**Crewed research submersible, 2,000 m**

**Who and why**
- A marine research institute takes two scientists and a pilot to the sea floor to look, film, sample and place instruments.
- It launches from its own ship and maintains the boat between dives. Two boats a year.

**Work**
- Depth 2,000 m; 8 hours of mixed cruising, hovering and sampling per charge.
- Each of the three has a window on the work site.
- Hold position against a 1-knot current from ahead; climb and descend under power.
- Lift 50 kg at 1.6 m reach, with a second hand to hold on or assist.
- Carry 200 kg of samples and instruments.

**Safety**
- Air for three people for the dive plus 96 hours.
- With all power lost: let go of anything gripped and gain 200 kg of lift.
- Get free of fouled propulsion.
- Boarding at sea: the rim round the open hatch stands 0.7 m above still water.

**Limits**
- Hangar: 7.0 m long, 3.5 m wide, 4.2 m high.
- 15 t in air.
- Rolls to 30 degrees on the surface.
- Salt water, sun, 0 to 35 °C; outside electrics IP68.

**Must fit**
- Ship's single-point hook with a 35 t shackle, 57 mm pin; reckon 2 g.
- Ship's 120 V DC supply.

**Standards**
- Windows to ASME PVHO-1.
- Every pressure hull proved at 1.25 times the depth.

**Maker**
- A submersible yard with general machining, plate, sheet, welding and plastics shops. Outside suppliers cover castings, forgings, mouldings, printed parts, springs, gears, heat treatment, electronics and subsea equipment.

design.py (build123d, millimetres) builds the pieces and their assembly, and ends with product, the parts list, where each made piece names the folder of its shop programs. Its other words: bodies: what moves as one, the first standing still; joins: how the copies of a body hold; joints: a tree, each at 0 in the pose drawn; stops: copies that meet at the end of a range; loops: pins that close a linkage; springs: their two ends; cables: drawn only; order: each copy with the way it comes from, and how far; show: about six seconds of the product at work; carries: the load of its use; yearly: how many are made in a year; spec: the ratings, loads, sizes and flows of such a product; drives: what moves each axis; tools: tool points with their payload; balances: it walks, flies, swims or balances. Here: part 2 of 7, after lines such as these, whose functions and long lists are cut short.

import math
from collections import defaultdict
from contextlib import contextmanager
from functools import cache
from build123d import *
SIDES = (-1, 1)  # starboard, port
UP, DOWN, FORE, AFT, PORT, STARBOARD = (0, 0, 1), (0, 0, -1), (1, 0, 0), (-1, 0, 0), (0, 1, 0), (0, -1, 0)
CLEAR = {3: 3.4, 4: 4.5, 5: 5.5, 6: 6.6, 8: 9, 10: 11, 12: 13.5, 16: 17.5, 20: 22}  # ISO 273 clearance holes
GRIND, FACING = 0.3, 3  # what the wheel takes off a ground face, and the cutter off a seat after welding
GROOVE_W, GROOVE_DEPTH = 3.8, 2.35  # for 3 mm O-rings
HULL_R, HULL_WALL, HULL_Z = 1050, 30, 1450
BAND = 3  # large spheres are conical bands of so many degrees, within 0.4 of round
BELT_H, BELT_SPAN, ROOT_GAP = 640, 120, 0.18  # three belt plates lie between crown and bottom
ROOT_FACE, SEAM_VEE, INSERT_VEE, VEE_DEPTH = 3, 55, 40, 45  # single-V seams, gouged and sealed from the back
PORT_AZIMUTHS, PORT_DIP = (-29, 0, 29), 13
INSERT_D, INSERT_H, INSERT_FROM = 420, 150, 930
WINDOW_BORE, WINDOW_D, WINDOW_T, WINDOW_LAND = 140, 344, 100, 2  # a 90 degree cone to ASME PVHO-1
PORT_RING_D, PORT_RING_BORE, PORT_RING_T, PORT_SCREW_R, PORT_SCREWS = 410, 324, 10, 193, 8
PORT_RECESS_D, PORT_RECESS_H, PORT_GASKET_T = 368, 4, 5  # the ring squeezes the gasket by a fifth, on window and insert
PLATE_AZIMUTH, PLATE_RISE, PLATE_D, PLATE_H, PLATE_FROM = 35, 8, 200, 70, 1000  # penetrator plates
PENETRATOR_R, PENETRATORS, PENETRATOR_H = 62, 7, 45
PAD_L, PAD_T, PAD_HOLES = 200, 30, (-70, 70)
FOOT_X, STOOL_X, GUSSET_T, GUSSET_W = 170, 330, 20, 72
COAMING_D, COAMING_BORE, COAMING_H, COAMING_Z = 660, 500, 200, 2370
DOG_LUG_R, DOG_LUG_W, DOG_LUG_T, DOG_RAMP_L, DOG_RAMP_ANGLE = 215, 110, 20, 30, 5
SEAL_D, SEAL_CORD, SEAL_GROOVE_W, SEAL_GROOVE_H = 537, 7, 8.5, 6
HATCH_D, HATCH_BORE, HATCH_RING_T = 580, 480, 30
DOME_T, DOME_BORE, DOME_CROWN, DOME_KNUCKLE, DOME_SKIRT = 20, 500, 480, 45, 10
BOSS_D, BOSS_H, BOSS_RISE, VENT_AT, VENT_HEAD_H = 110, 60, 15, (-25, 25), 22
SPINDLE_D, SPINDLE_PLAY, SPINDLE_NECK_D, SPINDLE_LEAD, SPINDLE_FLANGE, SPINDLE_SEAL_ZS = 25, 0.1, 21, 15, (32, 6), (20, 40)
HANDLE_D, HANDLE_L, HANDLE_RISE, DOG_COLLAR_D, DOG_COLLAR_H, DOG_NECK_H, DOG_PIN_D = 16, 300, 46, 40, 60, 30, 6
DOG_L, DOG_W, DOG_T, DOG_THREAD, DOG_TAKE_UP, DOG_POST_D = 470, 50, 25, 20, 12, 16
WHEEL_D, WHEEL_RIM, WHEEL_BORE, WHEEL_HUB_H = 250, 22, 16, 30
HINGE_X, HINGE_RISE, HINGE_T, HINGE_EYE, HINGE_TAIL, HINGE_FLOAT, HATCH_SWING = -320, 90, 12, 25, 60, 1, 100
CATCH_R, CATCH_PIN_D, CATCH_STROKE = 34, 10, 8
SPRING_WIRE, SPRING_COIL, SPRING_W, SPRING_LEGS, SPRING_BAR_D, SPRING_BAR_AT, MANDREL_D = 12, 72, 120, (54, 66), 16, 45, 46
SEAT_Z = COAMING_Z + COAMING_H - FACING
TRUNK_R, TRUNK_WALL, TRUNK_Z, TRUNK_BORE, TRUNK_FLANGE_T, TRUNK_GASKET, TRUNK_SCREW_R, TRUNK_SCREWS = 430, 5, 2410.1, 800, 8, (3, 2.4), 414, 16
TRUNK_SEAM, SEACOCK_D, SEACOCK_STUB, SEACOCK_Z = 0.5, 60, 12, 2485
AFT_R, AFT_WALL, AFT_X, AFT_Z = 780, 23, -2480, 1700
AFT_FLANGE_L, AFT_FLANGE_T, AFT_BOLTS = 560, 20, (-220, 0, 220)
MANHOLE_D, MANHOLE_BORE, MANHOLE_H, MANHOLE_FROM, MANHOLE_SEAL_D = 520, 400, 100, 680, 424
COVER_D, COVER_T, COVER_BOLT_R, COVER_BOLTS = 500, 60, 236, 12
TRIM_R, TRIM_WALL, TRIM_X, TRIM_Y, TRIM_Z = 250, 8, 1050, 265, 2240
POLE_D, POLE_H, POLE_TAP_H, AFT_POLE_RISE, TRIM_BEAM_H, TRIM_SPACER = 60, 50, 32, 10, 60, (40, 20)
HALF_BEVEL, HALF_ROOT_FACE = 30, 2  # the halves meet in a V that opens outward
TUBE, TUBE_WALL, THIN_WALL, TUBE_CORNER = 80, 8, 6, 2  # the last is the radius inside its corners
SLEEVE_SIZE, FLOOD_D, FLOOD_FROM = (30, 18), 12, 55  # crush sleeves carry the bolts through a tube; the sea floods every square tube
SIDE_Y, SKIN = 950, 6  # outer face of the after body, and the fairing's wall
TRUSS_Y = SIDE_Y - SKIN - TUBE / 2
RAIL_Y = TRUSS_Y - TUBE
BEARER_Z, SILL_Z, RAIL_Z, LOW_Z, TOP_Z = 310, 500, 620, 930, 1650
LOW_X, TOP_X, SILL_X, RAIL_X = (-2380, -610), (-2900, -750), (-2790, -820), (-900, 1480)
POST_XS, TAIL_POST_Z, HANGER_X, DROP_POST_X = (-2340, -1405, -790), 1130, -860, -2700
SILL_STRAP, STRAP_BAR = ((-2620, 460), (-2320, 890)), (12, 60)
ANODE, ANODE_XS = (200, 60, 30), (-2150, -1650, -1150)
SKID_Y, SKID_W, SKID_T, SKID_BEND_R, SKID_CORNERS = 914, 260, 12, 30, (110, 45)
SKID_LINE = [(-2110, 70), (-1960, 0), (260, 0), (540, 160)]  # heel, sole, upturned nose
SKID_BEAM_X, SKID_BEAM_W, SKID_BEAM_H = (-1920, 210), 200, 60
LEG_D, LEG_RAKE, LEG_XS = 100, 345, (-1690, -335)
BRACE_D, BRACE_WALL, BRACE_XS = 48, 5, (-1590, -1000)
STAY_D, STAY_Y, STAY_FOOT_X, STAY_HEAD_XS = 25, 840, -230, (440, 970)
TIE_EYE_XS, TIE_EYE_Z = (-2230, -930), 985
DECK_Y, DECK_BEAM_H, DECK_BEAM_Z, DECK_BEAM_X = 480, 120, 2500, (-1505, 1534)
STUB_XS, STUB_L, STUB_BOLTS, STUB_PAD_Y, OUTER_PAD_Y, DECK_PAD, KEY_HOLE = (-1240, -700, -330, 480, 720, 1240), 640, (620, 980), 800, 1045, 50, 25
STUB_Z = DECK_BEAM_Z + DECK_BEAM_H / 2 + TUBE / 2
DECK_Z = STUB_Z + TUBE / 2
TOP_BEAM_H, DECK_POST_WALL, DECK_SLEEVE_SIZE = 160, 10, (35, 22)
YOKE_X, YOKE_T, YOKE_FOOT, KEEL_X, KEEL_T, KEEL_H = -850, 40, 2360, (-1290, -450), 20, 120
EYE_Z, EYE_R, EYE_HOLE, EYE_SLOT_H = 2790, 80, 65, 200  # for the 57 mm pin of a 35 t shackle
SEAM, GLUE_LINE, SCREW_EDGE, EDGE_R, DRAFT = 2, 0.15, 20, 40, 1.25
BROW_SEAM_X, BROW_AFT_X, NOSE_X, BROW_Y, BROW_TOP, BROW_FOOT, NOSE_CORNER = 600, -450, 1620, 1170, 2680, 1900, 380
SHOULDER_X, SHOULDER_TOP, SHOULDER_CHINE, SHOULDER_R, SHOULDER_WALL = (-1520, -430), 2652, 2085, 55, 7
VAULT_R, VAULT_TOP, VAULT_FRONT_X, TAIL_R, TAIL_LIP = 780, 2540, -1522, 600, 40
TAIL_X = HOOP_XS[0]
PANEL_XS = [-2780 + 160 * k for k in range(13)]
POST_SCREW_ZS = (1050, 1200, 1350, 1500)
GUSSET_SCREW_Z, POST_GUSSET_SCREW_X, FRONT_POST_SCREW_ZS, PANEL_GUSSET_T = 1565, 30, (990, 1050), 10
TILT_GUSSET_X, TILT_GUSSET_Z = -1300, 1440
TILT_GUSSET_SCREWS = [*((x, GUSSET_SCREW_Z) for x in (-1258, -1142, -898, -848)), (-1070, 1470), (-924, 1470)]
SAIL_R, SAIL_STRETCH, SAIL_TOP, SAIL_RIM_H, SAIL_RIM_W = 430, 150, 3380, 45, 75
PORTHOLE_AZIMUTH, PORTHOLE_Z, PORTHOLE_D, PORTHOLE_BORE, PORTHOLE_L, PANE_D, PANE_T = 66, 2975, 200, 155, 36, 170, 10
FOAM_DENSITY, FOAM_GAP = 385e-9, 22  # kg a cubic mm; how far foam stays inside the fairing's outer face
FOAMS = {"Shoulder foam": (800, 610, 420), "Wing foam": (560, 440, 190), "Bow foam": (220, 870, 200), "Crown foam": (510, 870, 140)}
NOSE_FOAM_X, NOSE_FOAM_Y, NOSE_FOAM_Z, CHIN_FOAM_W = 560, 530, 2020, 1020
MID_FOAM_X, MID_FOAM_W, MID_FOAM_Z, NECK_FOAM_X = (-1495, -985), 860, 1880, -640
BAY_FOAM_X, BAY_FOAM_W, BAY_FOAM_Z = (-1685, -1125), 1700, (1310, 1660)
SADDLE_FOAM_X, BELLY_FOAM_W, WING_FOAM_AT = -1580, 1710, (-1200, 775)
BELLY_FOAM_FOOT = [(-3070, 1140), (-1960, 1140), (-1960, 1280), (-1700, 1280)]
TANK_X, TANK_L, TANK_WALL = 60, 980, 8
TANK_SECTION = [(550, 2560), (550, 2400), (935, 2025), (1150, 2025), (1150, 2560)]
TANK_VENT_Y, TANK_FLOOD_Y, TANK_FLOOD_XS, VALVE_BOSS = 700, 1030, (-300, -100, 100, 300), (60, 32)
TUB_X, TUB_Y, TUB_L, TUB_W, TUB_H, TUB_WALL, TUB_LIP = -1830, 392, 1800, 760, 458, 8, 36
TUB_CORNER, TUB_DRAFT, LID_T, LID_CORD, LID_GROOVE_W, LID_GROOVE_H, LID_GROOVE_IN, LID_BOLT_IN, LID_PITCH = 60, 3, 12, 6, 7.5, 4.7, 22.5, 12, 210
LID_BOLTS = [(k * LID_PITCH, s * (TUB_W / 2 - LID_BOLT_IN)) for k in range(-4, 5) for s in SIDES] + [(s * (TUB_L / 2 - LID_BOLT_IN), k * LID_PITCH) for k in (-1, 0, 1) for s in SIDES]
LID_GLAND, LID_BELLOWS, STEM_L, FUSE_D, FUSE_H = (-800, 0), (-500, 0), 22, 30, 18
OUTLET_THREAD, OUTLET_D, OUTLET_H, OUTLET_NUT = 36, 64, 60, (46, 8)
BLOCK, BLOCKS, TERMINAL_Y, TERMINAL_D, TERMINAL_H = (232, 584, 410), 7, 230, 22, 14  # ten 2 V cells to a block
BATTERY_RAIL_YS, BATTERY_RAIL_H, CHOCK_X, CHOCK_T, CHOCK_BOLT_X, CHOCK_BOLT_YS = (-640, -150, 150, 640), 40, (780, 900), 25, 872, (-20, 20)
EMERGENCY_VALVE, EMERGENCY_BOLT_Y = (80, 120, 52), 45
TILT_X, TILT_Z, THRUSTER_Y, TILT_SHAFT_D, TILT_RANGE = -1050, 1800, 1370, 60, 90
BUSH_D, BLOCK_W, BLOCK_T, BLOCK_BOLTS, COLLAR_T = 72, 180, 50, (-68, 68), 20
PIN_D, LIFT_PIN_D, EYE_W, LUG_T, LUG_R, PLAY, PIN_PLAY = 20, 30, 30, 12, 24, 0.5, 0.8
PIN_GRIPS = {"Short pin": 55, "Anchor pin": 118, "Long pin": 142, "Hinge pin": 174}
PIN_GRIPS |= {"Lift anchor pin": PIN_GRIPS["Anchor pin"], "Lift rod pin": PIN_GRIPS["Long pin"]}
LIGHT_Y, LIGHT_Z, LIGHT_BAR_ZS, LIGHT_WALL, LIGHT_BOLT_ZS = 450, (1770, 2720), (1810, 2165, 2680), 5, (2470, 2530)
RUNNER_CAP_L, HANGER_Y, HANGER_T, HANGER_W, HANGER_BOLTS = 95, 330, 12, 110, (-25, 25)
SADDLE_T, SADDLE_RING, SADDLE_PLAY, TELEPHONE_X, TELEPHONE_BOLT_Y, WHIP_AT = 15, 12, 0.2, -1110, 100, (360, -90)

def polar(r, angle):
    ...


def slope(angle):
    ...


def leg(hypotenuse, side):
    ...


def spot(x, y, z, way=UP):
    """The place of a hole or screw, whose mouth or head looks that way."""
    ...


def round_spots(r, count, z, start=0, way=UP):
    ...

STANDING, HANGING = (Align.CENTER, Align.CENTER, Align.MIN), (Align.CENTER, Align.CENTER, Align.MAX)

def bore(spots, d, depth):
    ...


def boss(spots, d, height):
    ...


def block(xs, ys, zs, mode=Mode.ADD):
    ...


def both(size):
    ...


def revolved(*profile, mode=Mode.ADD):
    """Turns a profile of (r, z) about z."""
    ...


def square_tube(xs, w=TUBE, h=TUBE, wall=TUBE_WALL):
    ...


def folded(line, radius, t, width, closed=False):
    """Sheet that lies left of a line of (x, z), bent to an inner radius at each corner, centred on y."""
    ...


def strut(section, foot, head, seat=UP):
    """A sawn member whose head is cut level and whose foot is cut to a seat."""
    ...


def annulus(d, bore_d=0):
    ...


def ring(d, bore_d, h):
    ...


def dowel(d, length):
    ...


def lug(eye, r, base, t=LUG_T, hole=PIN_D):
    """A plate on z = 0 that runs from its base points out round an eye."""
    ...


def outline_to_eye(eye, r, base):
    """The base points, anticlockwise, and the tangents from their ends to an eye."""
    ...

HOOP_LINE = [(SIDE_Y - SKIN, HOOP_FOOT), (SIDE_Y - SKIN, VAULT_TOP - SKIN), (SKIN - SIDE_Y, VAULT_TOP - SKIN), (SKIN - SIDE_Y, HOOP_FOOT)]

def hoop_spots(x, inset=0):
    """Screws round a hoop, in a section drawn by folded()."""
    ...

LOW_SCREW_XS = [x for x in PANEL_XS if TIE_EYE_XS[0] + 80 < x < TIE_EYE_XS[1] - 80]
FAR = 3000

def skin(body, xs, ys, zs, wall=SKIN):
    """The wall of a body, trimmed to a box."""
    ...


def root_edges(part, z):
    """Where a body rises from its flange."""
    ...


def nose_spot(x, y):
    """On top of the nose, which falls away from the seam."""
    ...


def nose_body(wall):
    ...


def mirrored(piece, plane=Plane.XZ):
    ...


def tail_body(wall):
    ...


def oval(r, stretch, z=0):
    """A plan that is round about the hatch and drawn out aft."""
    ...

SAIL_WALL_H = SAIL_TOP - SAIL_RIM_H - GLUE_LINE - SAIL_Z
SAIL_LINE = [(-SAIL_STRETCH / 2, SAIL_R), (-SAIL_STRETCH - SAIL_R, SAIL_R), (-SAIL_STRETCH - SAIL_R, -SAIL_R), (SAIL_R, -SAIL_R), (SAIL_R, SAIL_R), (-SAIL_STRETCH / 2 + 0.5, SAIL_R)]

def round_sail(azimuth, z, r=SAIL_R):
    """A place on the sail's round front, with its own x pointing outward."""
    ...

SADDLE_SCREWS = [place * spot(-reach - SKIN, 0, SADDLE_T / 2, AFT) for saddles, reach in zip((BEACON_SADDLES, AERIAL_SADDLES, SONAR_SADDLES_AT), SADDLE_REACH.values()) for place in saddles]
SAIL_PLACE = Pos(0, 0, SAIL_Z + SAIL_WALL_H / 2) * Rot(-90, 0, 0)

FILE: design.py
def make_sail_wall():
    """One sheet, rolled and welded on its port side. The portholes are cut in the flat, so their sides point at the axis."""
    spread = PORTHOLE_D / 2 / leg(SAIL_R - SKIN, PORTHOLE_D / 2)
    with BuildPart() as part:
        folded(SAIL_LINE, SAIL_R - SKIN, SKIN, SAIL_WALL_H)
        for side in SIDES:
            ends = []
            for r in (SAIL_R - 40, SAIL_R + 10):
                with BuildSketch(Plane(SAIL_PLACE.inverse() * round_sail(side * PORTHOLE_AZIMUTH, PORTHOLE_Z, r) * Plane.YZ.location)) as end:
                    add(Face(Wire.make_circle(1).transform_geometry(Matrix([[spread * r + 0.2, 0, 0, 0], [0, PORTHOLE_D / 2 + 0.2, 0, 0], [0, 0, 1, 0]]))))
                ends.append(end.sketch)
            loft(ends, ruled=True, mode=Mode.SUBTRACT)
        bore([SAIL_PLACE.inverse() * s * Pos(0, 0, 1) for s in SADDLE_SCREWS], CLEAR[6], 2 * SKIN)
    return part.part


@cache
def sail_rim_body(wall):
    with BuildPart() as part:
        extrude(oval(SAIL_R - wall + 10 * slope(2 * DRAFT), SAIL_STRETCH, -10), SAIL_RIM_H + 10 - wall, taper=2 * DRAFT)
        fillet(part.edges().group_by(Axis.Z)[-1], SAIL_RIM_H - wall)
    return part.part


def make_sail_rim():
    with BuildPart() as part:
        skin(sail_rim_body, both(FAR), both(FAR), (0, FAR))
        extrude(oval(SAIL_R - SAIL_RIM_W, SAIL_STRETCH), FAR, mode=Mode.SUBTRACT)
        bore([spot(*WHIP_AT, SAIL_RIM_H)], CLEAR[8], 2 * SKIN)
    return part.part


def make_porthole_ring():
    r, seat = PORTHOLE_D / 2, PORTHOLE_L - PANE_T - 8
    with BuildPart() as part:
        revolved((PORTHOLE_BORE / 2, 0), (r - 1, 0), (r, 1), (r, PORTHOLE_L - 3), (r - 3, PORTHOLE_L), (PANE_D / 2 + 1, PORTHOLE_L), (PANE_D / 2, PORTHOLE_L - 1), (PANE_D / 2, seat), (PORTHOLE_BORE / 2, seat))
    return part.part


def make_porthole_pane():
    return ring(PANE_D - 0.6, 0, PANE_T)


@cache
def tank_body(wall):
    with BuildPart() as part:
        with BuildSketch(Plane.YZ):
            Polygon(*TANK_SECTION, align=None)
            if wall:
                offset(amount=-wall)
        extrude(amount=TANK_L / 2 - wall, both=True)
        fillet(part.edges(), 30 - wall)
    return part.part


def make_soft_tank():
    """Open to the sea below."""
    with BuildPart() as part:
        add(tank_body(0))
        add(tank_body(TANK_WALL), mode=Mode.SUBTRACT)
        bore([spot(0, TANK_VENT_Y, TANK_SECTION[0][1])], 16, 2 * TANK_WALL)
        bore([spot(x, TANK_FLOOD_Y, TANK_SECTION[2][1], DOWN) for x in TANK_FLOOD_XS], 50, 2 * TANK_WALL)
    return part.part


def make_valve_boss():
    return ring(VALVE_BOSS[0], 16, VALVE_BOSS[1])


# Crew sphere, drawn about its centre
PORTS = [Rot(0, 0, a) * Rot(0, 90 + PORT_DIP, 0) * Pos(0, 0, INSERT_FROM) for a in PORT_AZIMUTHS]
PLATES = [Rot(0, 0, s * PLATE_AZIMUTH) * Rot(0, 90 - PLATE_RISE, 0) * Pos(0, 0, PLATE_FROM) for s in SIDES]
PORT_SCREW_SPOTS = round_spots(PORT_SCREW_R, PORT_SCREWS, 0, 180 / PORT_SCREWS)
PENETRATOR_SPOTS = round_spots(PENETRATOR_R, PENETRATORS, PLATE_H)


def opening_vee(way, d):
    return spot(*(way * (leg(HULL_R, d / 2) - ROOT_FACE)), -way), d / 2, 90 - INSERT_VEE


# Weld bevels, all on the inside: the place and radius of each root, and the angle at which the bevel rises from it
BELT_VEES = [(spot(0, 0, s * BELT_H, (0, 0, s)), leg(HULL_R, BELT_H) - ROOT_FACE, SEAM_VEE) for s in SIDES]
BELT_VEES += [(spot(0, 0, 0, (*polar(1, s * (BELT_SPAN / 2 + 90)), 0)), HULL_R - ROOT_FACE, SEAM_VEE / 2) for s in SIDES]
BOW_VEES = [opening_vee(place.position.normalized(), d) for places, d in ((PORTS, INSERT_D), (PLATES, PLATE_D)) for place in places]
CROWN_VEES = [opening_vee(Vector(UP), COAMING_D)]


def meridian(r, last=180, band=BAND):
    """(r, z) up a sphere from its lower pole."""
    return [(round(polar(r, a)[1], 6), -polar(r, a)[0]) for a in range(0, last + 1, band)]


@cache
def hull_ball(r):
    with BuildPart() as part:
        revolved(*meridian(r))
    return part.part


def hull_plate(zs, span=None):
    add(hull_ball(HULL_R))
    add(hull_ball(HULL_R - HULL_WALL), mode=Mode.SUBTRACT)
    with BuildSketch(Plane.XY.offset(zs[0])) as plan:
        if span:
            Polygon((0, 0), polar(FAR, -span / 2), polar(FAR, span / 2), align=None)
            offset(amount=-ROOT_GAP / 2)
        else:
            Rectangle(FAR, FAR)
    extrude(plan.sketch, zs[1] - zs[0], mode=Mode.INTERSECT)


def weld_bevels(vees):
    for place, r, angle in vees:
        with Locations(place):
            Cone(r - VEE_DEPTH / slope(angle), r + VEE_DEPTH / slope(angle), 2 * VEE_DEPTH, mode=Mode.SUBTRACT)


def make_hull_crown():
    with BuildPart() as part:
        hull_plate((BELT_H + ROOT_GAP, FAR))
        bore([spot(0, 0, HULL_R)], COAMING_D, HULL_R)
        weld_bevels(CROWN_VEES)
    return part.part


def make_hull_bottom():
    with BuildPart() as part:
        hull_plate((-FAR, -BELT_H - ROOT_GAP))
    return part.part


def make_side_belt_plate():
    with BuildPart() as part:
        hull_plate(both(2 * BELT_H), BELT_SPAN)
        weld_bevels(BELT_VEES)
    return part.part


def make_bow_belt_plate():
    with BuildPart() as part:
        hull_plate(both(2 * BELT_H), BELT_SPAN)
        bore([p * Pos(0, 0, INSERT_H) for p in PORTS], INSERT_D, INSERT_H)
        bore([p * Pos(0, 0, 2 * PLATE_H) for p in PLATES], PLATE_D, 3 * PLATE_H)
        weld_bevels(BELT_VEES + BOW_VEES)
    return part.part


def make_viewport_insert():
    """Its cone runs on past the window's small face, which creeps inward at depth."""
    r0, r1, floor = WINDOW_BORE / 2, WINDOW_D / 2 + WINDOW_LAND, INSERT_H - PORT_RECESS_H
    with BuildPart() as part:
        revolved((r0, 0), (INSERT_D / 2, 0), (INSERT_D / 2, INSERT_H), (PORT_RECESS_D / 2, INSERT_H), (PORT_RECESS_D / 2, floor), (r1, floor), (r0, floor - (r1 - r0)))
        bore([Pos(0, 0, INSERT_H) * s for s in PORT_SCREW_SPOTS], 8, 20)
    return part.part


def make_viewport():
    """Drawn from its outer face inward; the sea presses the cone into its seat."""
    with BuildPart() as part:
        revolved((0, 0), (WINDOW_D / 2, 0), (WINDOW_D / 2, WINDOW_LAND), (WINDOW_D / 2 - WINDOW_T + WINDOW_LAND, WINDOW_T), (0, WINDOW_T))
    return part.part


def make_viewport_gasket():
    return ring(PORT_RECESS_D - 0.4, PORT_RING_BORE + 8, PORT_GASKET_T)


def make_viewport_ring():
    with BuildPart() as part:
        extrude(annulus(PORT_RING_D, PORT_RING_BORE), PORT_RING_T)
        bore([Pos(0, 0, PORT_RING_T) * s for s in PORT_SCREW_SPOTS], CLEAR[8], PORT_RING_T)
    return part.part


def make_penetrator_plate():
    r = PLATE_D / 2
    with BuildPart() as part:
        revolved((0, 0), (r - 2, 0), (r, 2), (r, PLATE_H - 6), (r - 6, PLATE_H), (0, PLATE_H))
        bore([*PENETRATOR_SPOTS, spot(0, 0, PLATE_H)], 16, PLATE_H)
    return part.part


def penetrator(stem):
    with BuildPart() as part:
        revolved((0, -stem), (8, -stem), (8, 0), (11, 0), (11, PLATE_H / 2), (7, PENETRATOR_H), (0, PENETRATOR_H))
        with BuildSketch():
            RegularPolygon(13.5, 6, major_radius=False)
        extrude(amount=14)
    return part.part


def make_penetrator():
    return penetrator(PLATE_H)


HULL_VALVE_D, HULL_VALVE_L, HULL_VALVE_STEM = 34, 100, 16


def make_hydraulic_penetrator():
    return penetrator(PLATE_H + HULL_VALVE_STEM)


def make_hull_valve():
    """Shuts the hand pump's line at the hull, and shows its pressure."""
    with BuildPart() as part:
        revolved((0, 0), (HULL_VALVE_D / 2, 0), (HULL_VALVE_D / 2, HULL_VALVE_L), (25, HULL_VALVE_L), (25, HULL_VALVE_L + 24), (0, HULL_VALVE_L + 24))
        boss([spot(0, 0, HULL_VALVE_L - 20, AFT)], 12, 34)
        boss([spot(-26, 0, HULL_VALVE_L - 20, AFT)], 28, 12)
        bore([spot(0, 0, 0, DOWN)], 16, HULL_VALVE_STEM + 2)
    return part.part


def make_depth_sensor():
    return make_penetrator()


def gusset(r, z):
    """A plate in a meridian of the sphere, from a pad at radius r and height z to the sphere's outside."""
    inner, outer = r - GUSSET_W / 2, r + GUSSET_W / 2
    with BuildPart() as part:
        with BuildSketch(Plane.XZ):
            Polygon((inner, z), (outer, z), (outer, 0), (inner - abs(z) / 2, 0), align=None)
            Circle(HULL_R, mode=Mode.SUBTRACT)
        extrude(amount=GUSSET_T / 2, both=True)
    return part.part


FOOT_PAD_Z, STOOL_PAD_Z = RAIL_Z + TUBE / 2, DECK_BEAM_Z - DECK_BEAM_H / 2 - PAD_T


def make_hull_foot():
    return gusset(math.hypot(FOOT_X, RAIL_Y), FOOT_PAD_Z + PAD_T - HULL_Z)


def make_deck_stool():
    return gusset(math.hypot(STOOL_X, DECK_Y), STOOL_PAD_Z - HULL_Z)


def tapped_pad(thread):
    with BuildPart() as part:
        with BuildSketch():
            RectangleRounded(PAD_L, TUBE, 8)
        extrude(amount=PAD_T)
        bore([spot(x, 0, PAD_T) for x in PAD_HOLES], thread, PAD_T)
    return part.part


def make_bolting_pad():
    return tapped_pad(16)


def make_deck_beam_pad():
    return tapped_pad(20)


# Hatch
def seal_ring(outside, bore_d, h, seal_d):
    """A ring that is welded into a sphere, and then faced and grooved for its seal."""
    extrude(annulus(outside, bore_d), h - FACING)
    extrude(Pos(0, 0, h - FACING) * annulus(seal_d + SEAL_GROOVE_W, seal_d - SEAL_GROOVE_W), -SEAL_GROOVE_H, mode=Mode.SUBTRACT)


def make_hatch_coaming():
    with BuildPart() as part:
        seal_ring(COAMING_D, COAMING_BORE, COAMING_H, SEAL_D)
    return part.part


def make_dog_lug():
    """A ramp under its leading edge takes the bar in."""
    edge = DOG_LUG_W / 2
    with BuildPart() as part:
        with BuildSketch():
            Circle(COAMING_BORE / 2)
            with Locations((DOG_LUG_R + DOG_LUG_W / 2, 0)):
                RectangleRounded(DOG_LUG_W, DOG_LUG_W, 12, mode=Mode.INTERSECT)
        extrude(amount=DOG_LUG_T)
        with BuildSketch(Plane.YZ):
            Polygon((edge - DOG_RAMP_L, 0), (edge, 0), (edge, DOG_RAMP_L * slope(DOG_RAMP_ANGLE)), align=None)
        extrude(amount=COAMING_BORE, mode=Mode.SUBTRACT)
    return part.part


def o_ring(d, cord):
    with BuildPart() as part:
        Torus(d / 2, cord / 2)
    return part.part


def make_hatch_seal():
    """Stretched onto its groove's inner flank, so that it stays there when the hatch opens."""
    return o_ring(SEAL_D - SEAL_GROOVE_W + SEAL_CORD - 0.6, SEAL_CORD)


def make_hatch_ring():
    return ring(HATCH_D, HATCH_BORE, HATCH_RING_T - FACING)


def dome_line(t):
    """Crown, knuckle and skirt of the dished head, t off the mandrel, from the apex at z = 0."""
    knuckle_r = DOME_BORE / 2 - DOME_KNUCKLE
    sweep = math.degrees(math.asin(knuckle_r / (DOME_CROWN - DOME_KNUCKLE)))
    knuckle_z = DOME_CROWN - leg(DOME_CROWN - DOME_KNUCKLE, knuckle_r)
    with BuildLine() as line:
        CenterArc((0, DOME_CROWN), DOME_CROWN + t, -90, sweep)
        knuckle = CenterArc((knuckle_r, knuckle_z), DOME_KNUCKLE + t, sweep - 90, 90 - sweep)
        Line(knuckle @ 1, (DOME_BORE / 2 + t, knuckle_z + DOME_SKIRT))
    return line.wire()


DOME_H = dome_line(0).bounding_box().max.Y
DOME_Z = SEAT_Z + HATCH_RING_T - FACING + DOME_H  # the inside of its apex


def make_hatch_dome():
    inside, outside = dome_line(0), dome_line(DOME_T)
    with BuildPart() as part:
        with BuildSketch(Plane.XZ):
            with BuildLine():
                add([inside, outside])
                Line((0, 0), (0, -DOME_T))
                Line((DOME_BORE / 2, DOME_H), (DOME_BORE / 2 + DOME_T, DOME_H))
            make_face()
        revolve(axis=Axis.Z)
        bore([spot(0, 0, DOME_T)], BOSS_D, 3 * DOME_T)
    return part.part


# The dog is a strongback on a screw. The spindle, turned from either side, swings the bar against a post, under the lugs;
# further turns then draw the hatch down, 2 kN for 10 N m. The joint has the swing only
BOSS_TOP, DOG_LUG_Z = DOME_Z + DOME_T + BOSS_RISE, SEAT_Z - FACING - DOG_LUG_T
BOSS_Z, DOG_Z = BOSS_TOP - BOSS_H, DOG_LUG_Z - DOG_T
DOG_THREAD_Z, DOG_POST_AT = (DOG_Z - DOG_TAKE_UP, DOG_LUG_Z + DOG_TAKE_UP), (DOG_W + DOG_POST_D) / 2
WHEEL_Z = DOG_THREAD_Z[0] - WHEEL_HUB_H
DOG_PIN_ZS = (WHEEL_Z + WHEEL_HUB_H / 2, BOSS_TOP + DOG_NECK_H / 2)


def make_hatch_boss():
    r, hole = BOSS_D / 2, SPINDLE_D / 2
    grooves = [(hole + depth, z + s * GROOVE_W / 2) for z in SPINDLE_SEAL_ZS[::-1] for s, depth in ((1, 0), (1, GROOVE_DEPTH), (-1, GROOVE_DEPTH), (-1, 0))]
    with BuildPart() as part:
        revolved((hole, 0), (r - 1, 0), (r, 1), (r, BOSS_H - 1), (r - 1, BOSS_H), (hole + 1, BOSS_H), (hole, BOSS_H - 1), *grooves)
        bore([spot(*VENT_AT, BOSS_H)], 16, BOSS_H)
    return part.part


def make_cabin_vent():
    """Lets cabin pressure out by itself; the crew turn its stem to let air in before they open the hatch."""
    with BuildPart() as part:
        revolved((0, -BOSS_H - 45), (6.5, -BOSS_H - 45), (6.5, -BOSS_H - 15), (4, -BOSS_H - 15), (4, -BOSS_H), (8, -BOSS_H), (8, 0), (9, 0), (9, VENT_HEAD_H), (0, VENT_HEAD_H))
        hexagon(22, 0, 10)
    return part.part


def make_dog_post():
    return ring(DOG_POST_D, 0, BOSS_Z - DOG_Z + DOG_TAKE_UP / 2)


SPINDLE_RELIEF_D, SPINDLE_RELIEF_H = 16, 6


def make_dog_spindle():
    """The neck takes the pin's hole past the seals without touching them, and a shallow cone leads into them."""
    r, neck, thread, seat = (SPINDLE_D - SPINDLE_PLAY) / 2, (SPINDLE_NECK_D - 0.05) / 2, DOG_THREAD / 2, (WHEEL_BORE - 0.05) / 2
    (low, high), flange, under, top = DOG_THREAD_Z, SPINDLE_FLANGE[0] / 2, BOSS_Z - PLAY, BOSS_TOP + DOG_NECK_H - 2
    relief, root = high + SPINDLE_RELIEF_H, SPINDLE_RELIEF_D / 2
    with BuildPart() as part:
        revolved(
            (0, WHEEL_Z), (seat - 1, WHEEL_Z), (seat, WHEEL_Z + 1), (seat, low), (thread - 1.5, low), (thread, low + 1.5), (thread, high), (root, high), (root, relief), (r, relief),
            (r, under - SPINDLE_FLANGE[1]), (flange, under - SPINDLE_FLANGE[1]), (flange, under), (r, under), (r, BOSS_TOP - (r - neck) / slope(SPINDLE_LEAD)), (neck, BOSS_TOP), (neck, top - 1), (neck - 1, top), (0, top),
        )  # fmt: skip
        bore([spot(0, SPINDLE_D, z, PORT) for z in DOG_PIN_ZS], DOG_PIN_D - 0.02, 2 * SPINDLE_D)
    return part.part


def make_dog_collar():
    """Bears on the boss, against the 10 kN with which the sea pushes the spindle in."""
    with BuildPart() as part:
        extrude(annulus(DOG_COLLAR_D), DOG_COLLAR_H)
        bore([spot(0, 0, 0, DOWN)], SPINDLE_NECK_D, DOG_NECK_H)
        bore([spot(0, DOG_COLLAR_D / 2, DOG_NECK_H / 2, PORT)], DOG_PIN_D, DOG_COLLAR_D)
        bore([spot(0, DOG_COLLAR_D / 2, HANDLE_RISE, PORT)], HANDLE_D - 0.03, DOG_COLLAR_D)
    return part.part


def make_dog_handle():
    return ring(HANDLE_D, 0, HANDLE_L)


def make_handwheel():
    with BuildPart() as part:
        extrude(annulus(WHEEL_D, WHEEL_D - 2 * WHEEL_RIM), WHEEL_RIM)
        fillet(part.edges().filter_by(GeomType.CIRCLE), 6)
        with BuildSketch(Plane.XY.offset(7)):
            with PolarLocations(WHEEL_D / 4 - WHEEL_RIM / 4, 3, start_angle=60):
                Rectangle((WHEEL_D - WHEEL_RIM) / 2, 16)
        extrude(amount=WHEEL_RIM - 14)
        extrude(annulus(DOG_COLLAR_D), WHEEL_HUB_H)
        bore([spot(0, 0, WHEEL_HUB_H)], WHEEL_BORE, WHEEL_HUB_H)
        bore([spot(0, DOG_COLLAR_D / 2, WHEEL_HUB_H / 2, PORT)], DOG_PIN_D, DOG_COLLAR_D)
    return part.part


def make_spindle_seal():
    return o_ring(SPINDLE_D + 2.3, 3)


def make_dog_bar():
    with BuildPart() as part:
        with BuildSketch():
            SlotOverall(DOG_L, DOG_W)
        extrude(amount=DOG_T)
        bore([spot(0, 0, DOG_T)], DOG_THREAD, DOG_T)
    return part.part


def make_dog_pin():
    return dowel(DOG_PIN_D, DOG_COLLAR_D)


def make_hinge_lug():
    """About the hinge's axis. It stands on the coaming, and reaches aft to carry the stop; the catch screws in under the pin."""
    with BuildPart() as part:
        add(lug((0, 0), HINGE_EYE + 5, [(-HINGE_TAIL - 5, -HINGE_EYE + 5), (-HINGE_TAIL - 5, -HINGE_EYE - 25), (-15, -HINGE_RISE), (HINGE_EYE + 10, -HINGE_RISE)]))
        bore([spot(0, -CATCH_R, HINGE_T)], 16, HINGE_T)
    return part.part


def make_catch_body():
    with BuildPart() as part:
        revolved((0, -HINGE_T), (8, -HINGE_T), (8, 0), (9, 0), (9, 24), (0, 24))
        hexagon(19, 0, 8)
        bore([spot(0, 0, 24)], CATCH_PIN_D + 0.06, 24 + HINGE_T)
    return part.part


def make_catch_pin():
    """Drawn back, as it rides on the hinge arm until the hatch is open."""
    r, tip, knob = CATCH_PIN_D / 2, -HINGE_T - PLAY, 24 + CATCH_STROKE
    with BuildPart() as part:
        revolved((0, tip), (r - 1, tip), (r, tip + 1), (r, knob), (9, knob), (9, knob + 10), (15, knob + 16), (15, knob + 22), (10, knob + 26), (0, knob + 26))
    return part.part


def make_hinge_stop():
    with BuildPart() as part:
        block((-HINGE_TAIL, -HINGE_TAIL + 20), both(PIN_GRIPS["Hinge pin"] - 2 * HINGE_T), (-HINGE_EYE - 20, -HINGE_EYE))
    return part.part

def make_hinge_arm():
    """About the hinge's axis. It stands on the hatch's ring, and its tail meets the stop. The pin's hole lets the hatch float on its seat."""
    foot, reach = HATCH_RING_T - FACING - HINGE_RISE, -HINGE_X - leg(DOME_BORE / 2 + DOME_T, PIN_GRIPS["Hinge pin"] / 2 - 2 * HINGE_T - PLAY)
    eye = CATCH_R + CATCH_PIN_D + 2
    with BuildPart() as part:
        with BuildSketch():
            Polygon(*outline_to_eye((0, 0), eye, [(reach - 22, foot), (reach, foot), (reach, 8)]), align=None)
            with Locations(Rot(0, 0, 180 - HATCH_SWING)):
                Polygon((0, HINGE_EYE), (0, -HINGE_EYE), (HINGE_TAIL - 3, -10), (HINGE_TAIL - 3, HINGE_EYE), align=None)
            Circle(eye)
            Circle(PIN_D / 2 + HINGE_FLOAT, mode=Mode.SUBTRACT)
            with Locations(polar(CATCH_R, -90 - HATCH_SWING)):
                Circle(CATCH_PIN_D / 2 + HINGE_FLOAT, mode=Mode.SUBTRACT)
        extrude(amount=HINGE_T)
    return part.part


SPRING_R, STOP_EDGE = (SPRING_COIL - SPRING_WIRE) / 2, Vector(20 - HINGE_TAIL, -HINGE_EYE - 20)
SPRING_TILT = math.degrees(math.atan2(STOP_EDGE.Y, STOP_EDGE.X) + math.acos((SPRING_R - SPRING_WIRE / 2) / STOP_EDGE.length)) + 90
SPRING_LINE = Rot(0, -SPRING_TILT, 0) * Pos(0, 0, -SPRING_R)  # both legs lie along this x
SPRING_TIPS = [SPRING_LINE * Pos(s * length, s * (SPRING_W - SPRING_WIRE) / 2, 0) for s, length in zip((1, -1), SPRING_LEGS)]


def make_hatch_spring():
    """One leg lifts the spring bar, the other bears under the stop."""
    with BuildPart() as part:
        with Locations(Rot(90, 0, 0)):
            Cylinder(SPRING_COIL / 2 + 0.1, SPRING_W + 0.2)
            Cylinder(SPRING_COIL / 2 - SPRING_WIRE - 0.1, SPRING_W + 0.2, mode=Mode.SUBTRACT)
        for tip, length, way in zip(SPRING_TIPS, SPRING_LEGS, (AFT, FORE)):
            boss([tip * spot(0, 0, 0, way)], SPRING_WIRE, length)
    return part.part


HINGE_ARM_GAP = PIN_GRIPS["Hinge pin"] - 4 * HINGE_T - 2 * PLAY


def make_spring_bar():
    return ring(SPRING_BAR_D, 0, HINGE_ARM_GAP)


def make_spring_mandrel():
    return ring(MANDREL_D, PIN_D + 0.5, HINGE_ARM_GAP - 2 * PLAY)


TRUNK_TOP = DECK_Z - TRUNK_GASKET[1]
TRUNK_H, TRUNK_SPOTS = TRUNK_TOP - TRUNK_FLANGE_T - TRUNK_Z, round_spots(TRUNK_SCREW_R, TRUNK_SCREWS, 0, 180 / TRUNK_SCREWS)
TRUNK_PLACE = Pos(0, 0, TRUNK_Z + TRUNK_H / 2) * Rot(90, 0, 0)


def make_trunk_wall():
    """One strip, rolled and welded aft."""
    with BuildPart() as part:
        with BuildSketch(Plane.XZ):
            add(annulus(2 * TRUNK_R, 2 * (TRUNK_R - TRUNK_WALL)))
            with Locations((-TRUNK_R, 0)):
                Rectangle(4 * TRUNK_WALL, TRUNK_SEAM, mode=Mode.SUBTRACT)
        extrude(amount=TRUNK_H / 2, both=True)
        bore([spot(TRUNK_R, SEACOCK_Z - TRUNK_Z - TRUNK_H / 2, 0, FORE)], SEACOCK_D + 1, 3 * TRUNK_WALL)
    return part.part


def trunk_ring(t, hole):
    with BuildPart() as part:
        extrude(annulus(2 * TRUNK_R, TRUNK_BORE), t)
        bore([Pos(0, 0, t) * s for s in TRUNK_SPOTS], hole, t)
    return part.part


def make_trunk_flange():
    return trunk_ring(TRUNK_FLANGE_T, 6)


def make_trunk_gasket():
    return trunk_ring(TRUNK_GASKET[0], CLEAR[6])


def make_seacock():
    """Along its own z, from the trunk's inside. Open for the dive, it floods and drains the sail; the crew shut it from the hatchway."""
    r = SEACOCK_D / 2
    with BuildPart() as part:
        revolved((25, -80), (r + 5, -80), (r + 5, 0), (r, 0), (r, SEACOCK_STUB), (25, SEACOCK_STUB))
        boss([spot(-r, 0, -45, AFT)], 20, 40)
        boss([spot(-r - 40, 0, -45, AFT)], 64, 10)
    return part.part


# Aft sphere and trim spheres, each from two spun halves with a boss in each pole, save the aft one's manhole
def half_sphere(r, wall, hole):
    root, rim = r - wall + HALF_ROOT_FACE, r - wall
    with BuildPart() as part:
        revolved(*[(x, z + rim) for x, z in meridian(r, 90) + meridian(r - wall, 90)[::-1]])
        revolved((root, rim), (root + wall, rim - wall * slope(HALF_BEVEL)), (root + wall, rim), mode=Mode.SUBTRACT)
        bore([spot(0, 0, r)], hole, 2 * r)
    return part.part


def make_aft_half_sphere():
    return half_sphere(AFT_R, AFT_WALL, POLE_D)


def make_manhole_half_sphere():
    return half_sphere(AFT_R, AFT_WALL, MANHOLE_D + 2 * ROOT_GAP)


COVER_SPOTS = round_spots(COVER_BOLT_R, COVER_BOLTS, 0, 180 / COVER_BOLTS)


def make_manhole_ring():
    """Through it the sphere's seams are sealed from the back, and its inside is painted and surveyed."""
    with BuildPart() as part:
        seal_ring(MANHOLE_D, MANHOLE_BORE, MANHOLE_H, MANHOLE_SEAL_D)
        bore([Pos(0, 0, MANHOLE_H - FACING) * s for s in COVER_SPOTS], 12, 28)
    return part.part


def make_manhole_seal():
    return o_ring(MANHOLE_SEAL_D - SEAL_GROOVE_W + SEAL_CORD, SEAL_CORD)


def make_manhole_cover():
    with BuildPart() as part:
        extrude(annulus(COVER_D), COVER_T - GRIND)
        bore([Pos(0, 0, COVER_T) * s for s in COVER_SPOTS], CLEAR[12], COVER_T)
    return part.part


def make_trim_half_sphere():
    return half_sphere(TRIM_R, TRIM_WALL, POLE_D)


def pole_boss(depth):
    r = POLE_D / 2
    with BuildPart() as part:
        revolved((0, 0), (r - 1, 0), (r, 1), (r, POLE_H - 1), (r - 1, POLE_H), (0, POLE_H))
        bore([spot(0, 0, 0, DOWN)], 16, depth)
    return part.part


def make_pole_boss():
    """Tapped through for a stop valve."""
    return pole_boss(POLE_H)


def make_blind_boss():
    """Tapped for a hanger's bolt."""
    return pole_boss(POLE_TAP_H)


def make_aft_flange():
    with BuildPart() as part:
        with BuildSketch():
            with Locations((0, (AFT_R + TRUSS_Y) / 2 - 25)):
                RectangleRounded(AFT_FLANGE_L, TRUSS_Y - AFT_R + 100, 10)
            Circle(AFT_R, mode=Mode.SUBTRACT)
        extrude(amount=AFT_FLANGE_T)
        bore([spot(x, TRUSS_Y, AFT_FLANGE_T) for x in AFT_BOLTS], 16, AFT_FLANGE_T)
    return part.part


# Frame. Members lie along their own x; the fairing's screws go into their +y face.
BEAM_L, TIE_L, POST_L = 2 * TRUSS_Y - TUBE, 2 * RAIL_Y - TUBE, TOP_Z - LOW_Z - TUBE
POST_FROM = LOW_Z + TUBE / 2
STUB_FROM = DECK_Y - TUBE / 2
SKID_TOP = SKID_T + SKID_BEAM_H


def member(xs, outside=(), sleeves=(), flooded=False, h=TUBE, wall=TUBE_WALL, sleeve_size=SLEEVE_SIZE):
    """outside: (x, z) of M6 holes in the outer face; sleeves: x of upright crush sleeves; flooded: both ends get welded shut."""
    with BuildPart() as part:
        square_tube(xs, TUBE, h, wall)
        if outside:
            bore([spot(x, TUBE / 2, z, PORT) for x, z in outside], 6, wall)
        if sleeves:
            bore([spot(x, 0, h / 2) for x in sleeves], sleeve_size[0], h)
        if flooded:
            bore([spot(x, 0, h / 2) for x in {xs[0] + FLOOD_FROM, xs[1] - FLOOD_FROM}], FLOOD_D, h)
    return part.part


TOP_SLEEVE_XS = [AFT_X + x for x in AFT_BOLTS] + [TILT_X + x for x in BLOCK_BOLTS]
RAIL_SLEEVE_XS = [s * FOOT_X + x for s in SIDES for x in PAD_HOLES]
DECK_SLEEVE_XS = [x + dx for x in (POST_XS[1], -STOOL_X, STOOL_X) for dx in PAD_HOLES]
HANGER_SLEEVE_YS = [s * HANGER_Y + y for s in SIDES for y in HANGER_BOLTS]


def make_crush_sleeve():
    return ring(*SLEEVE_SIZE, TUBE)


def make_deck_sleeve():
    return ring(*DECK_SLEEVE_SIZE, DECK_BEAM_H)


def make_tapped_sleeve():
    with BuildPart() as part:
        extrude(annulus(SLEEVE_SIZE[0]), TUBE)
        bore([spot(0, 0, 0, DOWN)], 12, 32)
    return part.part


def make_upper_longeron():
    return member(TOP_X, [(x, s * SCREW_EDGE) for x in PANEL_XS for s in SIDES], TOP_SLEEVE_XS)


def make_lower_longeron():
    return member(LOW_X, [(x, 0) for x in LOW_SCREW_XS])


def make_post():
    rows = sorted({*POST_SCREW_ZS, *FRONT_POST_SCREW_ZS})
    return member((POST_FROM, POST_FROM + POST_L), [(GUSSET_SCREW_Z, 0), *((z, s * SCREW_EDGE) for z in rows for s in SIDES)], flooded=True)


def panel_gusset(outline, taps):
    with BuildPart() as part:
        with BuildSketch():
            Polygon(*outline, align=None)
        extrude(amount=PANEL_GUSSET_T)
        bore([spot(x, y, PANEL_GUSSET_T) for x, y in taps], 6, PANEL_GUSSET_T)
    return part.part


def make_tilt_gusset():
    """Between the front post and the longeron, under the tilt shaft's bearing. Its own y is the boat's z."""
    post, top = POST_XS[2] - TUBE / 2, TOP_Z - TUBE / 2
    return panel_gusset([(TILT_GUSSET_X, top), (TILT_GUSSET_X, top - 70), (TILT_GUSSET_X + 200, TILT_GUSSET_Z), (post, TILT_GUSSET_Z), (post, top)], TILT_GUSSET_SCREWS)


def make_post_gusset():
    """From the corner between the aft post and the longeron."""
    return panel_gusset([(0, 0), (0, -120), (15, -120), (TUBE, -15), (TUBE, 0)], [(POST_GUSSET_SCREW_X, GUSSET_SCREW_Z - TOP_Z + TUBE / 2)])


def make_tail_post():
    return member((TAIL_POST_Z, POST_FROM + POST_L), [(z, s * SCREW_EDGE) for z in POST_SCREW_ZS[1:] for s in SIDES])


def make_cross_beam():
    return member(both(BEAM_L), flooded=True)


def make_hanger():
    return member((BEARER_Z - TUBE / 2, LOW_Z - TUBE / 2))


def make_drop_post():
    return member((BEARER_Z + TUBE / 2, SILL_Z - TUBE / 2), flooded=True)


def make_sill():
    with BuildPart() as part:
        square_tube(SILL_X)
        bore([spot(x, 0, -TUBE / 2, DOWN) for x in ANODE_XS], 8, TUBE_WALL)
    return part.part


def make_anode():
    with BuildPart() as part:
        with BuildSketch():
            SlotOverall(*ANODE[:2])
        extrude(amount=ANODE[2], taper=10)
        bore([spot(0, 0, ANODE[2])], CLEAR[8], ANODE[2])
        bore([spot(0, 0, ANODE[2])], 22, ANODE[2] - 10)
    return part.part


def make_sill_strap():
    with BuildSketch() as section:
        Rectangle(*STRAP_BAR)
    return strut(section.sketch, *SILL_STRAP)


def make_bow_rail():
    return member(RAIL_X, sleeves=RAIL_SLEEVE_XS)


def make_rail_tie():
    with BuildPart() as part:
        add(member(both(TIE_L), flooded=True))
        bore([spot(y, -TUBE / 2, 0, STARBOARD) for y in HANGER_SLEEVE_YS], SLEEVE_SIZE[0], TUBE)
        bore([spot(s * EMERGENCY_BOLT_Y, 0, -TUBE / 2, DOWN) for s in SIDES], 8, TUBE_WALL)
    return part.part


def make_battery_rail():
    with BuildPart() as part:
        square_tube((DROP_POST_X - TUBE / 2, HANGER_X + TUBE / 2), TUBE, BATTERY_RAIL_H, THIN_WALL)
        bore([spot(TUB_X + s * CHOCK_BOLT_X, y, BATTERY_RAIL_H / 2) for s in SIDES for y in CHOCK_BOLT_YS], 6, THIN_WALL)
    return part.part


def make_hoop():
    with BuildPart() as part:
        folded(HOOP_LINE, VAULT_R - 2 * SKIN, SKIN, TUBE)
        bore([s * Pos(0, 0, 1) for x in SIDES for s in hoop_spots(x * SCREW_EDGE, SKIN)], 6, 2 * SKIN)
    return part.part


def make_skid():
    with BuildPart() as part:
        folded(SKID_LINE, SKID_BEND_R, SKID_T, SKID_W)
        for (x, _), r in zip(SKID_LINE[::3], SKID_CORNERS):
            fillet([e for e in part.edges().filter_by(GeomType.LINE) if abs(e.length - SKID_T) < 0.01 and abs(e.center().X - x) < SKID_T], r)
    return part.part


def make_skid_beam():
    with BuildPart() as part:
        square_tube(SKID_BEAM_X, SKID_BEAM_W, SKID_BEAM_H, THIN_WALL)
    return part.part


LEG_ENDS = [((x, SKID_TOP), (x - LEG_RAKE, LOW_Z - TUBE / 2)) for x in LEG_XS]
BRACE_ENDS = (BRACE_XS[0], SKID_TOP), (BRACE_XS[1], LOW_Z - TUBE / 2)
SKID_NOSE = (Vector(*SKID_LINE[3]) - Vector(*SKID_LINE[2])).normalized()
SKID_TIP = Vector(*SKID_LINE[3]) + Vector(-SKID_NOSE.Y, SKID_NOSE.X) * SKID_T / 2
STAY_ENDS = [(foot, (x, RAIL_Z - TUBE / 2)) for foot, x in zip(((STAY_FOOT_X, SKID_TOP), (SKID_TIP.X, SKID_TIP.Y)), STAY_HEAD_XS)]


def make_leg():
    return strut(annulus(LEG_D, LEG_D - 2 * TUBE_WALL), *LEG_ENDS[0])


def make_leg_brace():
    return strut(annulus(BRACE_D, BRACE_D - 2 * BRACE_WALL), *BRACE_ENDS)


def make_skid_stay():
    return strut(annulus(STAY_D), *STAY_ENDS[0])


def make_nose_stay():
    return strut(annulus(STAY_D), *STAY_ENDS[1], seat=(SKID_NOSE.X, 0, SKID_NOSE.Y))


def make_tie_down_eye():
    """Welded on the outside of a lower longeron; it looks out through the side panel."""
    return lug((45, TIE_EYE_Z - LOW_Z - 15), 38, [(0, 38), (0, -8)], 20, 36)


def make_deck_post():
    return member((TOP_Z + TUBE / 2, STOOL_PAD_Z), flooded=True, wall=DECK_POST_WALL)


def make_deck_beam():
    return member(DECK_BEAM_X, sleeves=DECK_SLEEVE_XS, h=DECK_BEAM_H, sleeve_size=DECK_SLEEVE_SIZE)


def make_bow_beam():
    with BuildPart() as part:
        square_tube(both(2 * DECK_Y + TUBE), TUBE, DECK_BEAM_H)
        bore([spot(s * LIGHT_Y, -TUBE / 2, z - DECK_BEAM_Z, STARBOARD) for s in SIDES for z in LIGHT_BOLT_ZS], SLEEVE_SIZE[0], TUBE)
    return part.part


def hanging_holes(xs, d):
    """Screws that hang something under a tube go through its floor; the key comes through its roof."""
    bore([spot(x, 0, TUBE / 2) for x in xs], KEY_HOLE, TUBE_WALL)
    bore([spot(x, 0, -TUBE / 2, DOWN) for x in xs], CLEAR[d], TUBE_WALL)


def make_outrigger():
    with BuildPart() as part:
        square_tube((STUB_FROM, STUB_FROM + STUB_L))
        hanging_holes(STUB_BOLTS, 12)
        bore([spot(DECK_Y, 0, TUBE / 2)], 6, TUBE_WALL)
    return part.part


def make_deck_tie():
    with BuildPart() as part:
        square_tube(both(2 * STUB_FROM))
        hanging_holes([s * TRIM_Y for s in SIDES], 12)
    return part.part


def make_top_beam():
    return member(both(BEAM_L), flooded=True, h=TOP_BEAM_H)


def make_trim_beam():
    with BuildPart() as part:
        square_tube(both(2 * DECK_Y + TUBE), TUBE, TRIM_BEAM_H)
        bore([spot(s * TRIM_Y, 0, TRIM_BEAM_H / 2) for s in SIDES], TRIM_SPACER[0], TRIM_BEAM_H)
    return part.part


TRIM_HANGER_Z = (TRIM_Z + TRIM_R + POLE_H / 2, STUB_Z - TUBE / 2 + TRIM_BEAM_H)


def make_trim_spacer():
    """Welded through the trim beam; a sphere hangs under it."""
    return ring(*TRIM_SPACER, TRIM_HANGER_Z[1] - TRIM_HANGER_Z[0])


def deck_pad(seat):
    """A block on an outrigger, sawn to the fairing above it."""
    with BuildPart() as part:
        block(both(DECK_PAD), both(DECK_PAD), (0, TUBE))
        split(bisect_by=Plane(seat), keep=Keep.BOTTOM)
        bore([seat], 6, 18)
    return part.part


def make_brow_pad():
    return deck_pad(Pos(0, 0, BROW_TOP - SKIN - DECK_Z))


def make_nose_pad():
    return deck_pad(Pos(-STUB_XS[4], 0, -DECK_Z) * nose_spot(STUB_XS[4], 0) * Pos(0, 0, -SKIN))


DECK_BEAM_FOOT = DECK_BEAM_Z - DECK_BEAM_H / 2


def make_lift_yoke():
    """Between the deck beams, and under them as far as their keels. Its own x is the boat's y, its y the boat's z."""
    reach = DECK_Y - KEEL_T / 2
    half = [(reach, YOKE_FOOT), (reach, DECK_BEAM_FOOT), (STUB_FROM, DECK_BEAM_FOOT), (STUB_FROM, DECK_BEAM_FOOT + DECK_BEAM_H), (2 * EYE_R, DECK_Z)]
    with BuildPart() as part:
        with BuildSketch():
            Polygon(*half, *((-y, z) for y, z in half[::-1]), align=None)
        extrude(amount=YOKE_T)
    return part.part


def make_lift_eye():
    """The single lift point. It stands fore and aft, and its slot straddles the yoke."""
    foot = DECK_Z - EYE_SLOT_H
    with BuildPart() as part:
        with BuildSketch():
            with Locations((0, (foot + EYE_Z) / 2)):
                Rectangle(2 * EYE_R, EYE_Z - foot)
            with Locations((0, EYE_Z)):
                Circle(EYE_R)
                Circle(EYE_HOLE / 2, mode=Mode.SUBTRACT)
            with Locations((0, foot + EYE_SLOT_H / 2)):
                Rectangle(YOKE_T + 2, EYE_SLOT_H, mode=Mode.SUBTRACT)
        extrude(amount=YOKE_T)
    return part.part


def make_deck_beam_keel():
    """Doubles a deck beam's depth under the yoke. Its own y is upright, from the beam's underside."""
    aft, fore = KEEL_X
    with BuildPart() as part:
        with BuildSketch():
            Polygon((aft, 0), (aft, -KEEL_T), (YOKE_X - KEEL_H, -KEEL_H), (YOKE_X + KEEL_H, -KEEL_H), (fore, -KEEL_T), (fore, 0), align=None)
        extrude(amount=KEEL_T)
    return part.part


# Syntactic foam, which its maker sells cut to size. It lifts what the spheres and the batteries don't.
UNDER_STUB, AFT_FLANGE_Z = STUB_Z - TUBE / 2, TOP_Z + TUBE / 2
SHOULDER_FOAM_AT = (sum(STUB_XS[:2]) / 2, BROW_Y - SHOULDER_WALL - FOAMS["Shoulder foam"][1] / 2)
FOAM_INSERTS = {
    "Shoulder foam": [spot(x - SHOULDER_FOAM_AT[0], y - SHOULDER_FOAM_AT[1], 0) for x in STUB_XS[:2] for y in STUB_BOLTS],
    **{f"{side} nose foam": [spot(x, s * y, UNDER_STUB) for x in STUB_XS[4:] for y in STUB_BOLTS] for s, side in zip(SIDES, ("Starboard", "Port"))},
    "Mid foam": [spot(STUB_XS[0], s * TRIM_Y, UNDER_STUB) for s in SIDES],
}


def foam_block(name):
    """Drawn from its top, which has threaded inserts unless it is bonded."""
    with BuildPart() as part:
        Box(*FOAMS[name], align=HANGING)
        if name in FOAM_INSERTS:
            bore(FOAM_INSERTS[name], 12, 40)
    return part.part


def make_shoulder_foam():
    return foam_block("Shoulder foam")


def make_wing_foam():
    return foam_block("Wing foam")


def make_bow_foam():
    return foam_block("Bow foam")


def make_crown_foam():
    return foam_block("Crown foam")


def foam_slab(foot, top, width):
    with BuildSketch(Plane.XZ) as side:
        Polygon(*foot, (foot[-1][0], top), (foot[0][0], top), align=None)
    extrude(side.sketch, width / 2, both=True)


def round_sphere(centre, r):
    with BuildPart() as room:
        revolved(*meridian(r, band=12))
    add(Pos(centre) * room.part, mode=Mode.SUBTRACT)


def make_mid_foam():
    """Reaches forward under the yoke, to the crew sphere."""
    with BuildPart() as part:
        block(MID_FOAM_X, both(MID_FOAM_W), (MID_FOAM_Z, UNDER_STUB))
        block((MID_FOAM_X[1], NECK_FOAM_X), both(MID_FOAM_W - 140), (MID_FOAM_Z, YOKE_FOOT - 10))
        round_sphere((0, 0, HULL_Z), HULL_R + FOAM_GAP)
        bore(FOAM_INSERTS["Mid foam"], 12, 40)
    return part.part


def make_bay_foam():
    """Its step lies under the top beam and against its back."""
    with BuildPart() as part:
        block(BAY_FOAM_X, both(BAY_FOAM_W), BAY_FOAM_Z)
        block((POST_XS[1] - TUBE / 2, 0), both(FAR), (AFT_FLANGE_Z - TOP_BEAM_H, FAR), Mode.SUBTRACT)
    return part.part


def nose_filling(ys, top):
    add(nose_body(FOAM_GAP))
    block((NOSE_FOAM_X, FAR), ys, (NOSE_FOAM_Z, top), Mode.INTERSECT)
    round_sphere((0, 0, HULL_Z), HULL_R + 3 * FOAM_GAP)


@cache
def make_port_nose_foam():
    with BuildPart() as part:
        nose_filling((NOSE_FOAM_Y, FAR), UNDER_STUB)
        bore(FOAM_INSERTS["Port nose foam"], 12, 40)
    return part.part


def make_starboard_nose_foam():
    return mirrored(make_port_nose_foam())


@cache
def make_chin_foam():
    """Comes up round the trim spheres, against the deck beams."""
    r = TRIM_R + 10
    with BuildPart() as pocket:
        revolved(*meridian(r, 90, 15), (r, r), (0, r))
    with BuildPart() as part:
        nose_filling(both(CHIN_FOAM_W), DECK_BEAM_FOOT)
        with Locations([(TRIM_X, s * TRIM_Y, TRIM_Z) for s in SIDES]):
            add(pocket.part, mode=Mode.SUBTRACT)
        block((TRIM_X - r / 2, TRIM_X + r / 2), both(FAR), (TRIM_Z - r / 2, FAR), Mode.SUBTRACT)
    return part.part


def round_aft_sphere():
    round_sphere((AFT_X, 0, AFT_Z), AFT_R + 10)
    for way, d in ((FORE, 2 * POLE_D), (AFT, MANHOLE_D + 20)):
        bore([spot(AFT_X + 2 * AFT_R * way[0], 0, AFT_Z, way)], d, 2 * AFT_R)


def make_saddle_foam():
    """Fills vault and tail cap above the aft sphere's flanges."""
    with BuildPart() as part:
        with BuildSketch(Plane.YZ.offset(TAIL_X)) as section:
            with Locations((0, VAULT_TOP - FOAM_GAP)):
                Rectangle(2 * (SIDE_Y - FOAM_GAP), VAULT_TOP - TOP_Z, align=(Align.CENTER, Align.MAX))
            fillet(section.vertices().group_by(Axis.Y)[-1], VAULT_R - FOAM_GAP)
        extrude(amount=SADDLE_FOAM_X - TAIL_X)
        add(split(tail_body(FOAM_GAP + 2), Plane.YZ.offset(TAIL_X), Keep.BOTTOM, mode=Mode.PRIVATE))
        split(bisect_by=Plane.XY.offset(AFT_FLANGE_Z + AFT_FLANGE_T))
        round_aft_sphere()
        bore([spot(AFT_X + x, s * TRUSS_Y, AFT_FLANGE_Z + AFT_FLANGE_T, DOWN) for x in AFT_BOLTS for s in SIDES], 20, 8)  # over the bolts' tips
    return part.part


def make_belly_foam():
    """Lies under the flanges, between the longerons and inside the tail skirt."""
    (aft, foot), edge = BELLY_FOAM_FOOT[0], TAIL_X - TAIL_LIP
    with BuildPart() as part:
        foam_slab([(edge - TAIL_R + 3 * FOAM_GAP, AFT_FLANGE_Z - TUBE), *BELLY_FOAM_FOOT], AFT_FLANGE_Z, BELLY_FOAM_W)
        for s in SIDES:
            corner = [Vector(edge, s * BELLY_FOAM_W / 2, foot), Vector(aft, s * (SIDE_Y - TAIL_R / 2), foot), Vector(edge - TAIL_R / 3, s * BELLY_FOAM_W / 2, TOP_Z)]
            split(bisect_by=Plane(corner[0], z_dir=(corner[1] - corner[0]).cross(corner[2] - corner[0]) * -s))
        round_aft_sphere()
    return part.part


def make_vent_valve():
    with BuildPart() as part:
        revolved((0, -VALVE_BOSS[1]), (8, -VALVE_BOSS[1]), (8, 0), (22, 0), (22, 30), (16, 34), (16, 70), (0, 70))
        bore([spot(0, 0, -VALVE_BOSS[1], DOWN)], 10, VALVE_BOSS[1] + 18)
        bore([spot(22, 0, 15, FORE)], 10, 24)
    return part.part


def make_stop_valve():
    """Sits on a sphere and shuts when its coil is dead, so that a broken pipe floods nothing."""
    return make_vent_valve()


# Battery boxes. The tub is drawn as it is formed, bottom up, from the face of its flange.
@cache
def tub_body(wall):
    with BuildPart() as part:
        with BuildSketch(Plane.XY.offset(-20)):
            RectangleRounded(TUB_L - 2 * (TUB_LIP + wall), TUB_W - 2 * (TUB_LIP + wall), TUB_CORNER - wall)
        extrude(amount=TUB_H + 20 - wall, taper=TUB_DRAFT)
        fillet(part.edges().group_by(Axis.Z)[-1], 20 - wall)
        block(both(TUB_L + 60), both(TUB_W + 60), (-30, TUB_WALL - wall))
        fillet(root_edges(part, TUB_WALL - wall), TUB_WALL + wall)
    return part.part


def make_battery_tub():
    with BuildPart() as part:
        skin(tub_body, both(TUB_L), both(TUB_W), (0, FAR), TUB_WALL)
        bore([spot(x, y, TUB_WALL) for x, y in LID_BOLTS], CLEAR[6], TUB_WALL)
    return part.part


def tub_plan(inset):
    """Parallel to a tub's wall, so far inside the edge of its flange."""
    with BuildSketch() as plan:
        RectangleRounded(TUB_L - 2 * inset, TUB_W - 2 * inset, TUB_CORNER + TUB_LIP - inset)
    return plan.sketch


def lid_groove():
    return tub_plan(LID_GROOVE_IN - LID_GROOVE_W / 2) - tub_plan(LID_GROOVE_IN + LID_GROOVE_W / 2)


def make_battery_gasket():
    with BuildPart() as part:
        with BuildSketch(Plane.YZ.shift_origin((0, TUB_W / 2 - LID_GROOVE_IN, 0))) as cord:
            Circle(LID_CORD / 2)
        sweep(cord.sketch, tub_plan(LID_GROOVE_IN).wire())
    return part.part


def make_battery_lid():
    with BuildPart() as part:
        with BuildSketch():
            RectangleRounded(TUB_L, TUB_W, 10)
        extrude(amount=LID_T)
        bore([spot(x, y, LID_T) for x, y in LID_BOLTS], CLEAR[6], LID_T)
        bore([spot(*LID_GLAND, LID_T)], OUTLET_THREAD + 0.5, LID_T)
        bore([spot(*LID_BELLOWS, LID_T)], 16.5, LID_T)
        extrude(lid_groove(), LID_GROOVE_H, mode=Mode.SUBTRACT)
    return part.part


TERMINAL_TAPS = [spot(0, s * TERMINAL_Y, BLOCK[2]) for s in SIDES]
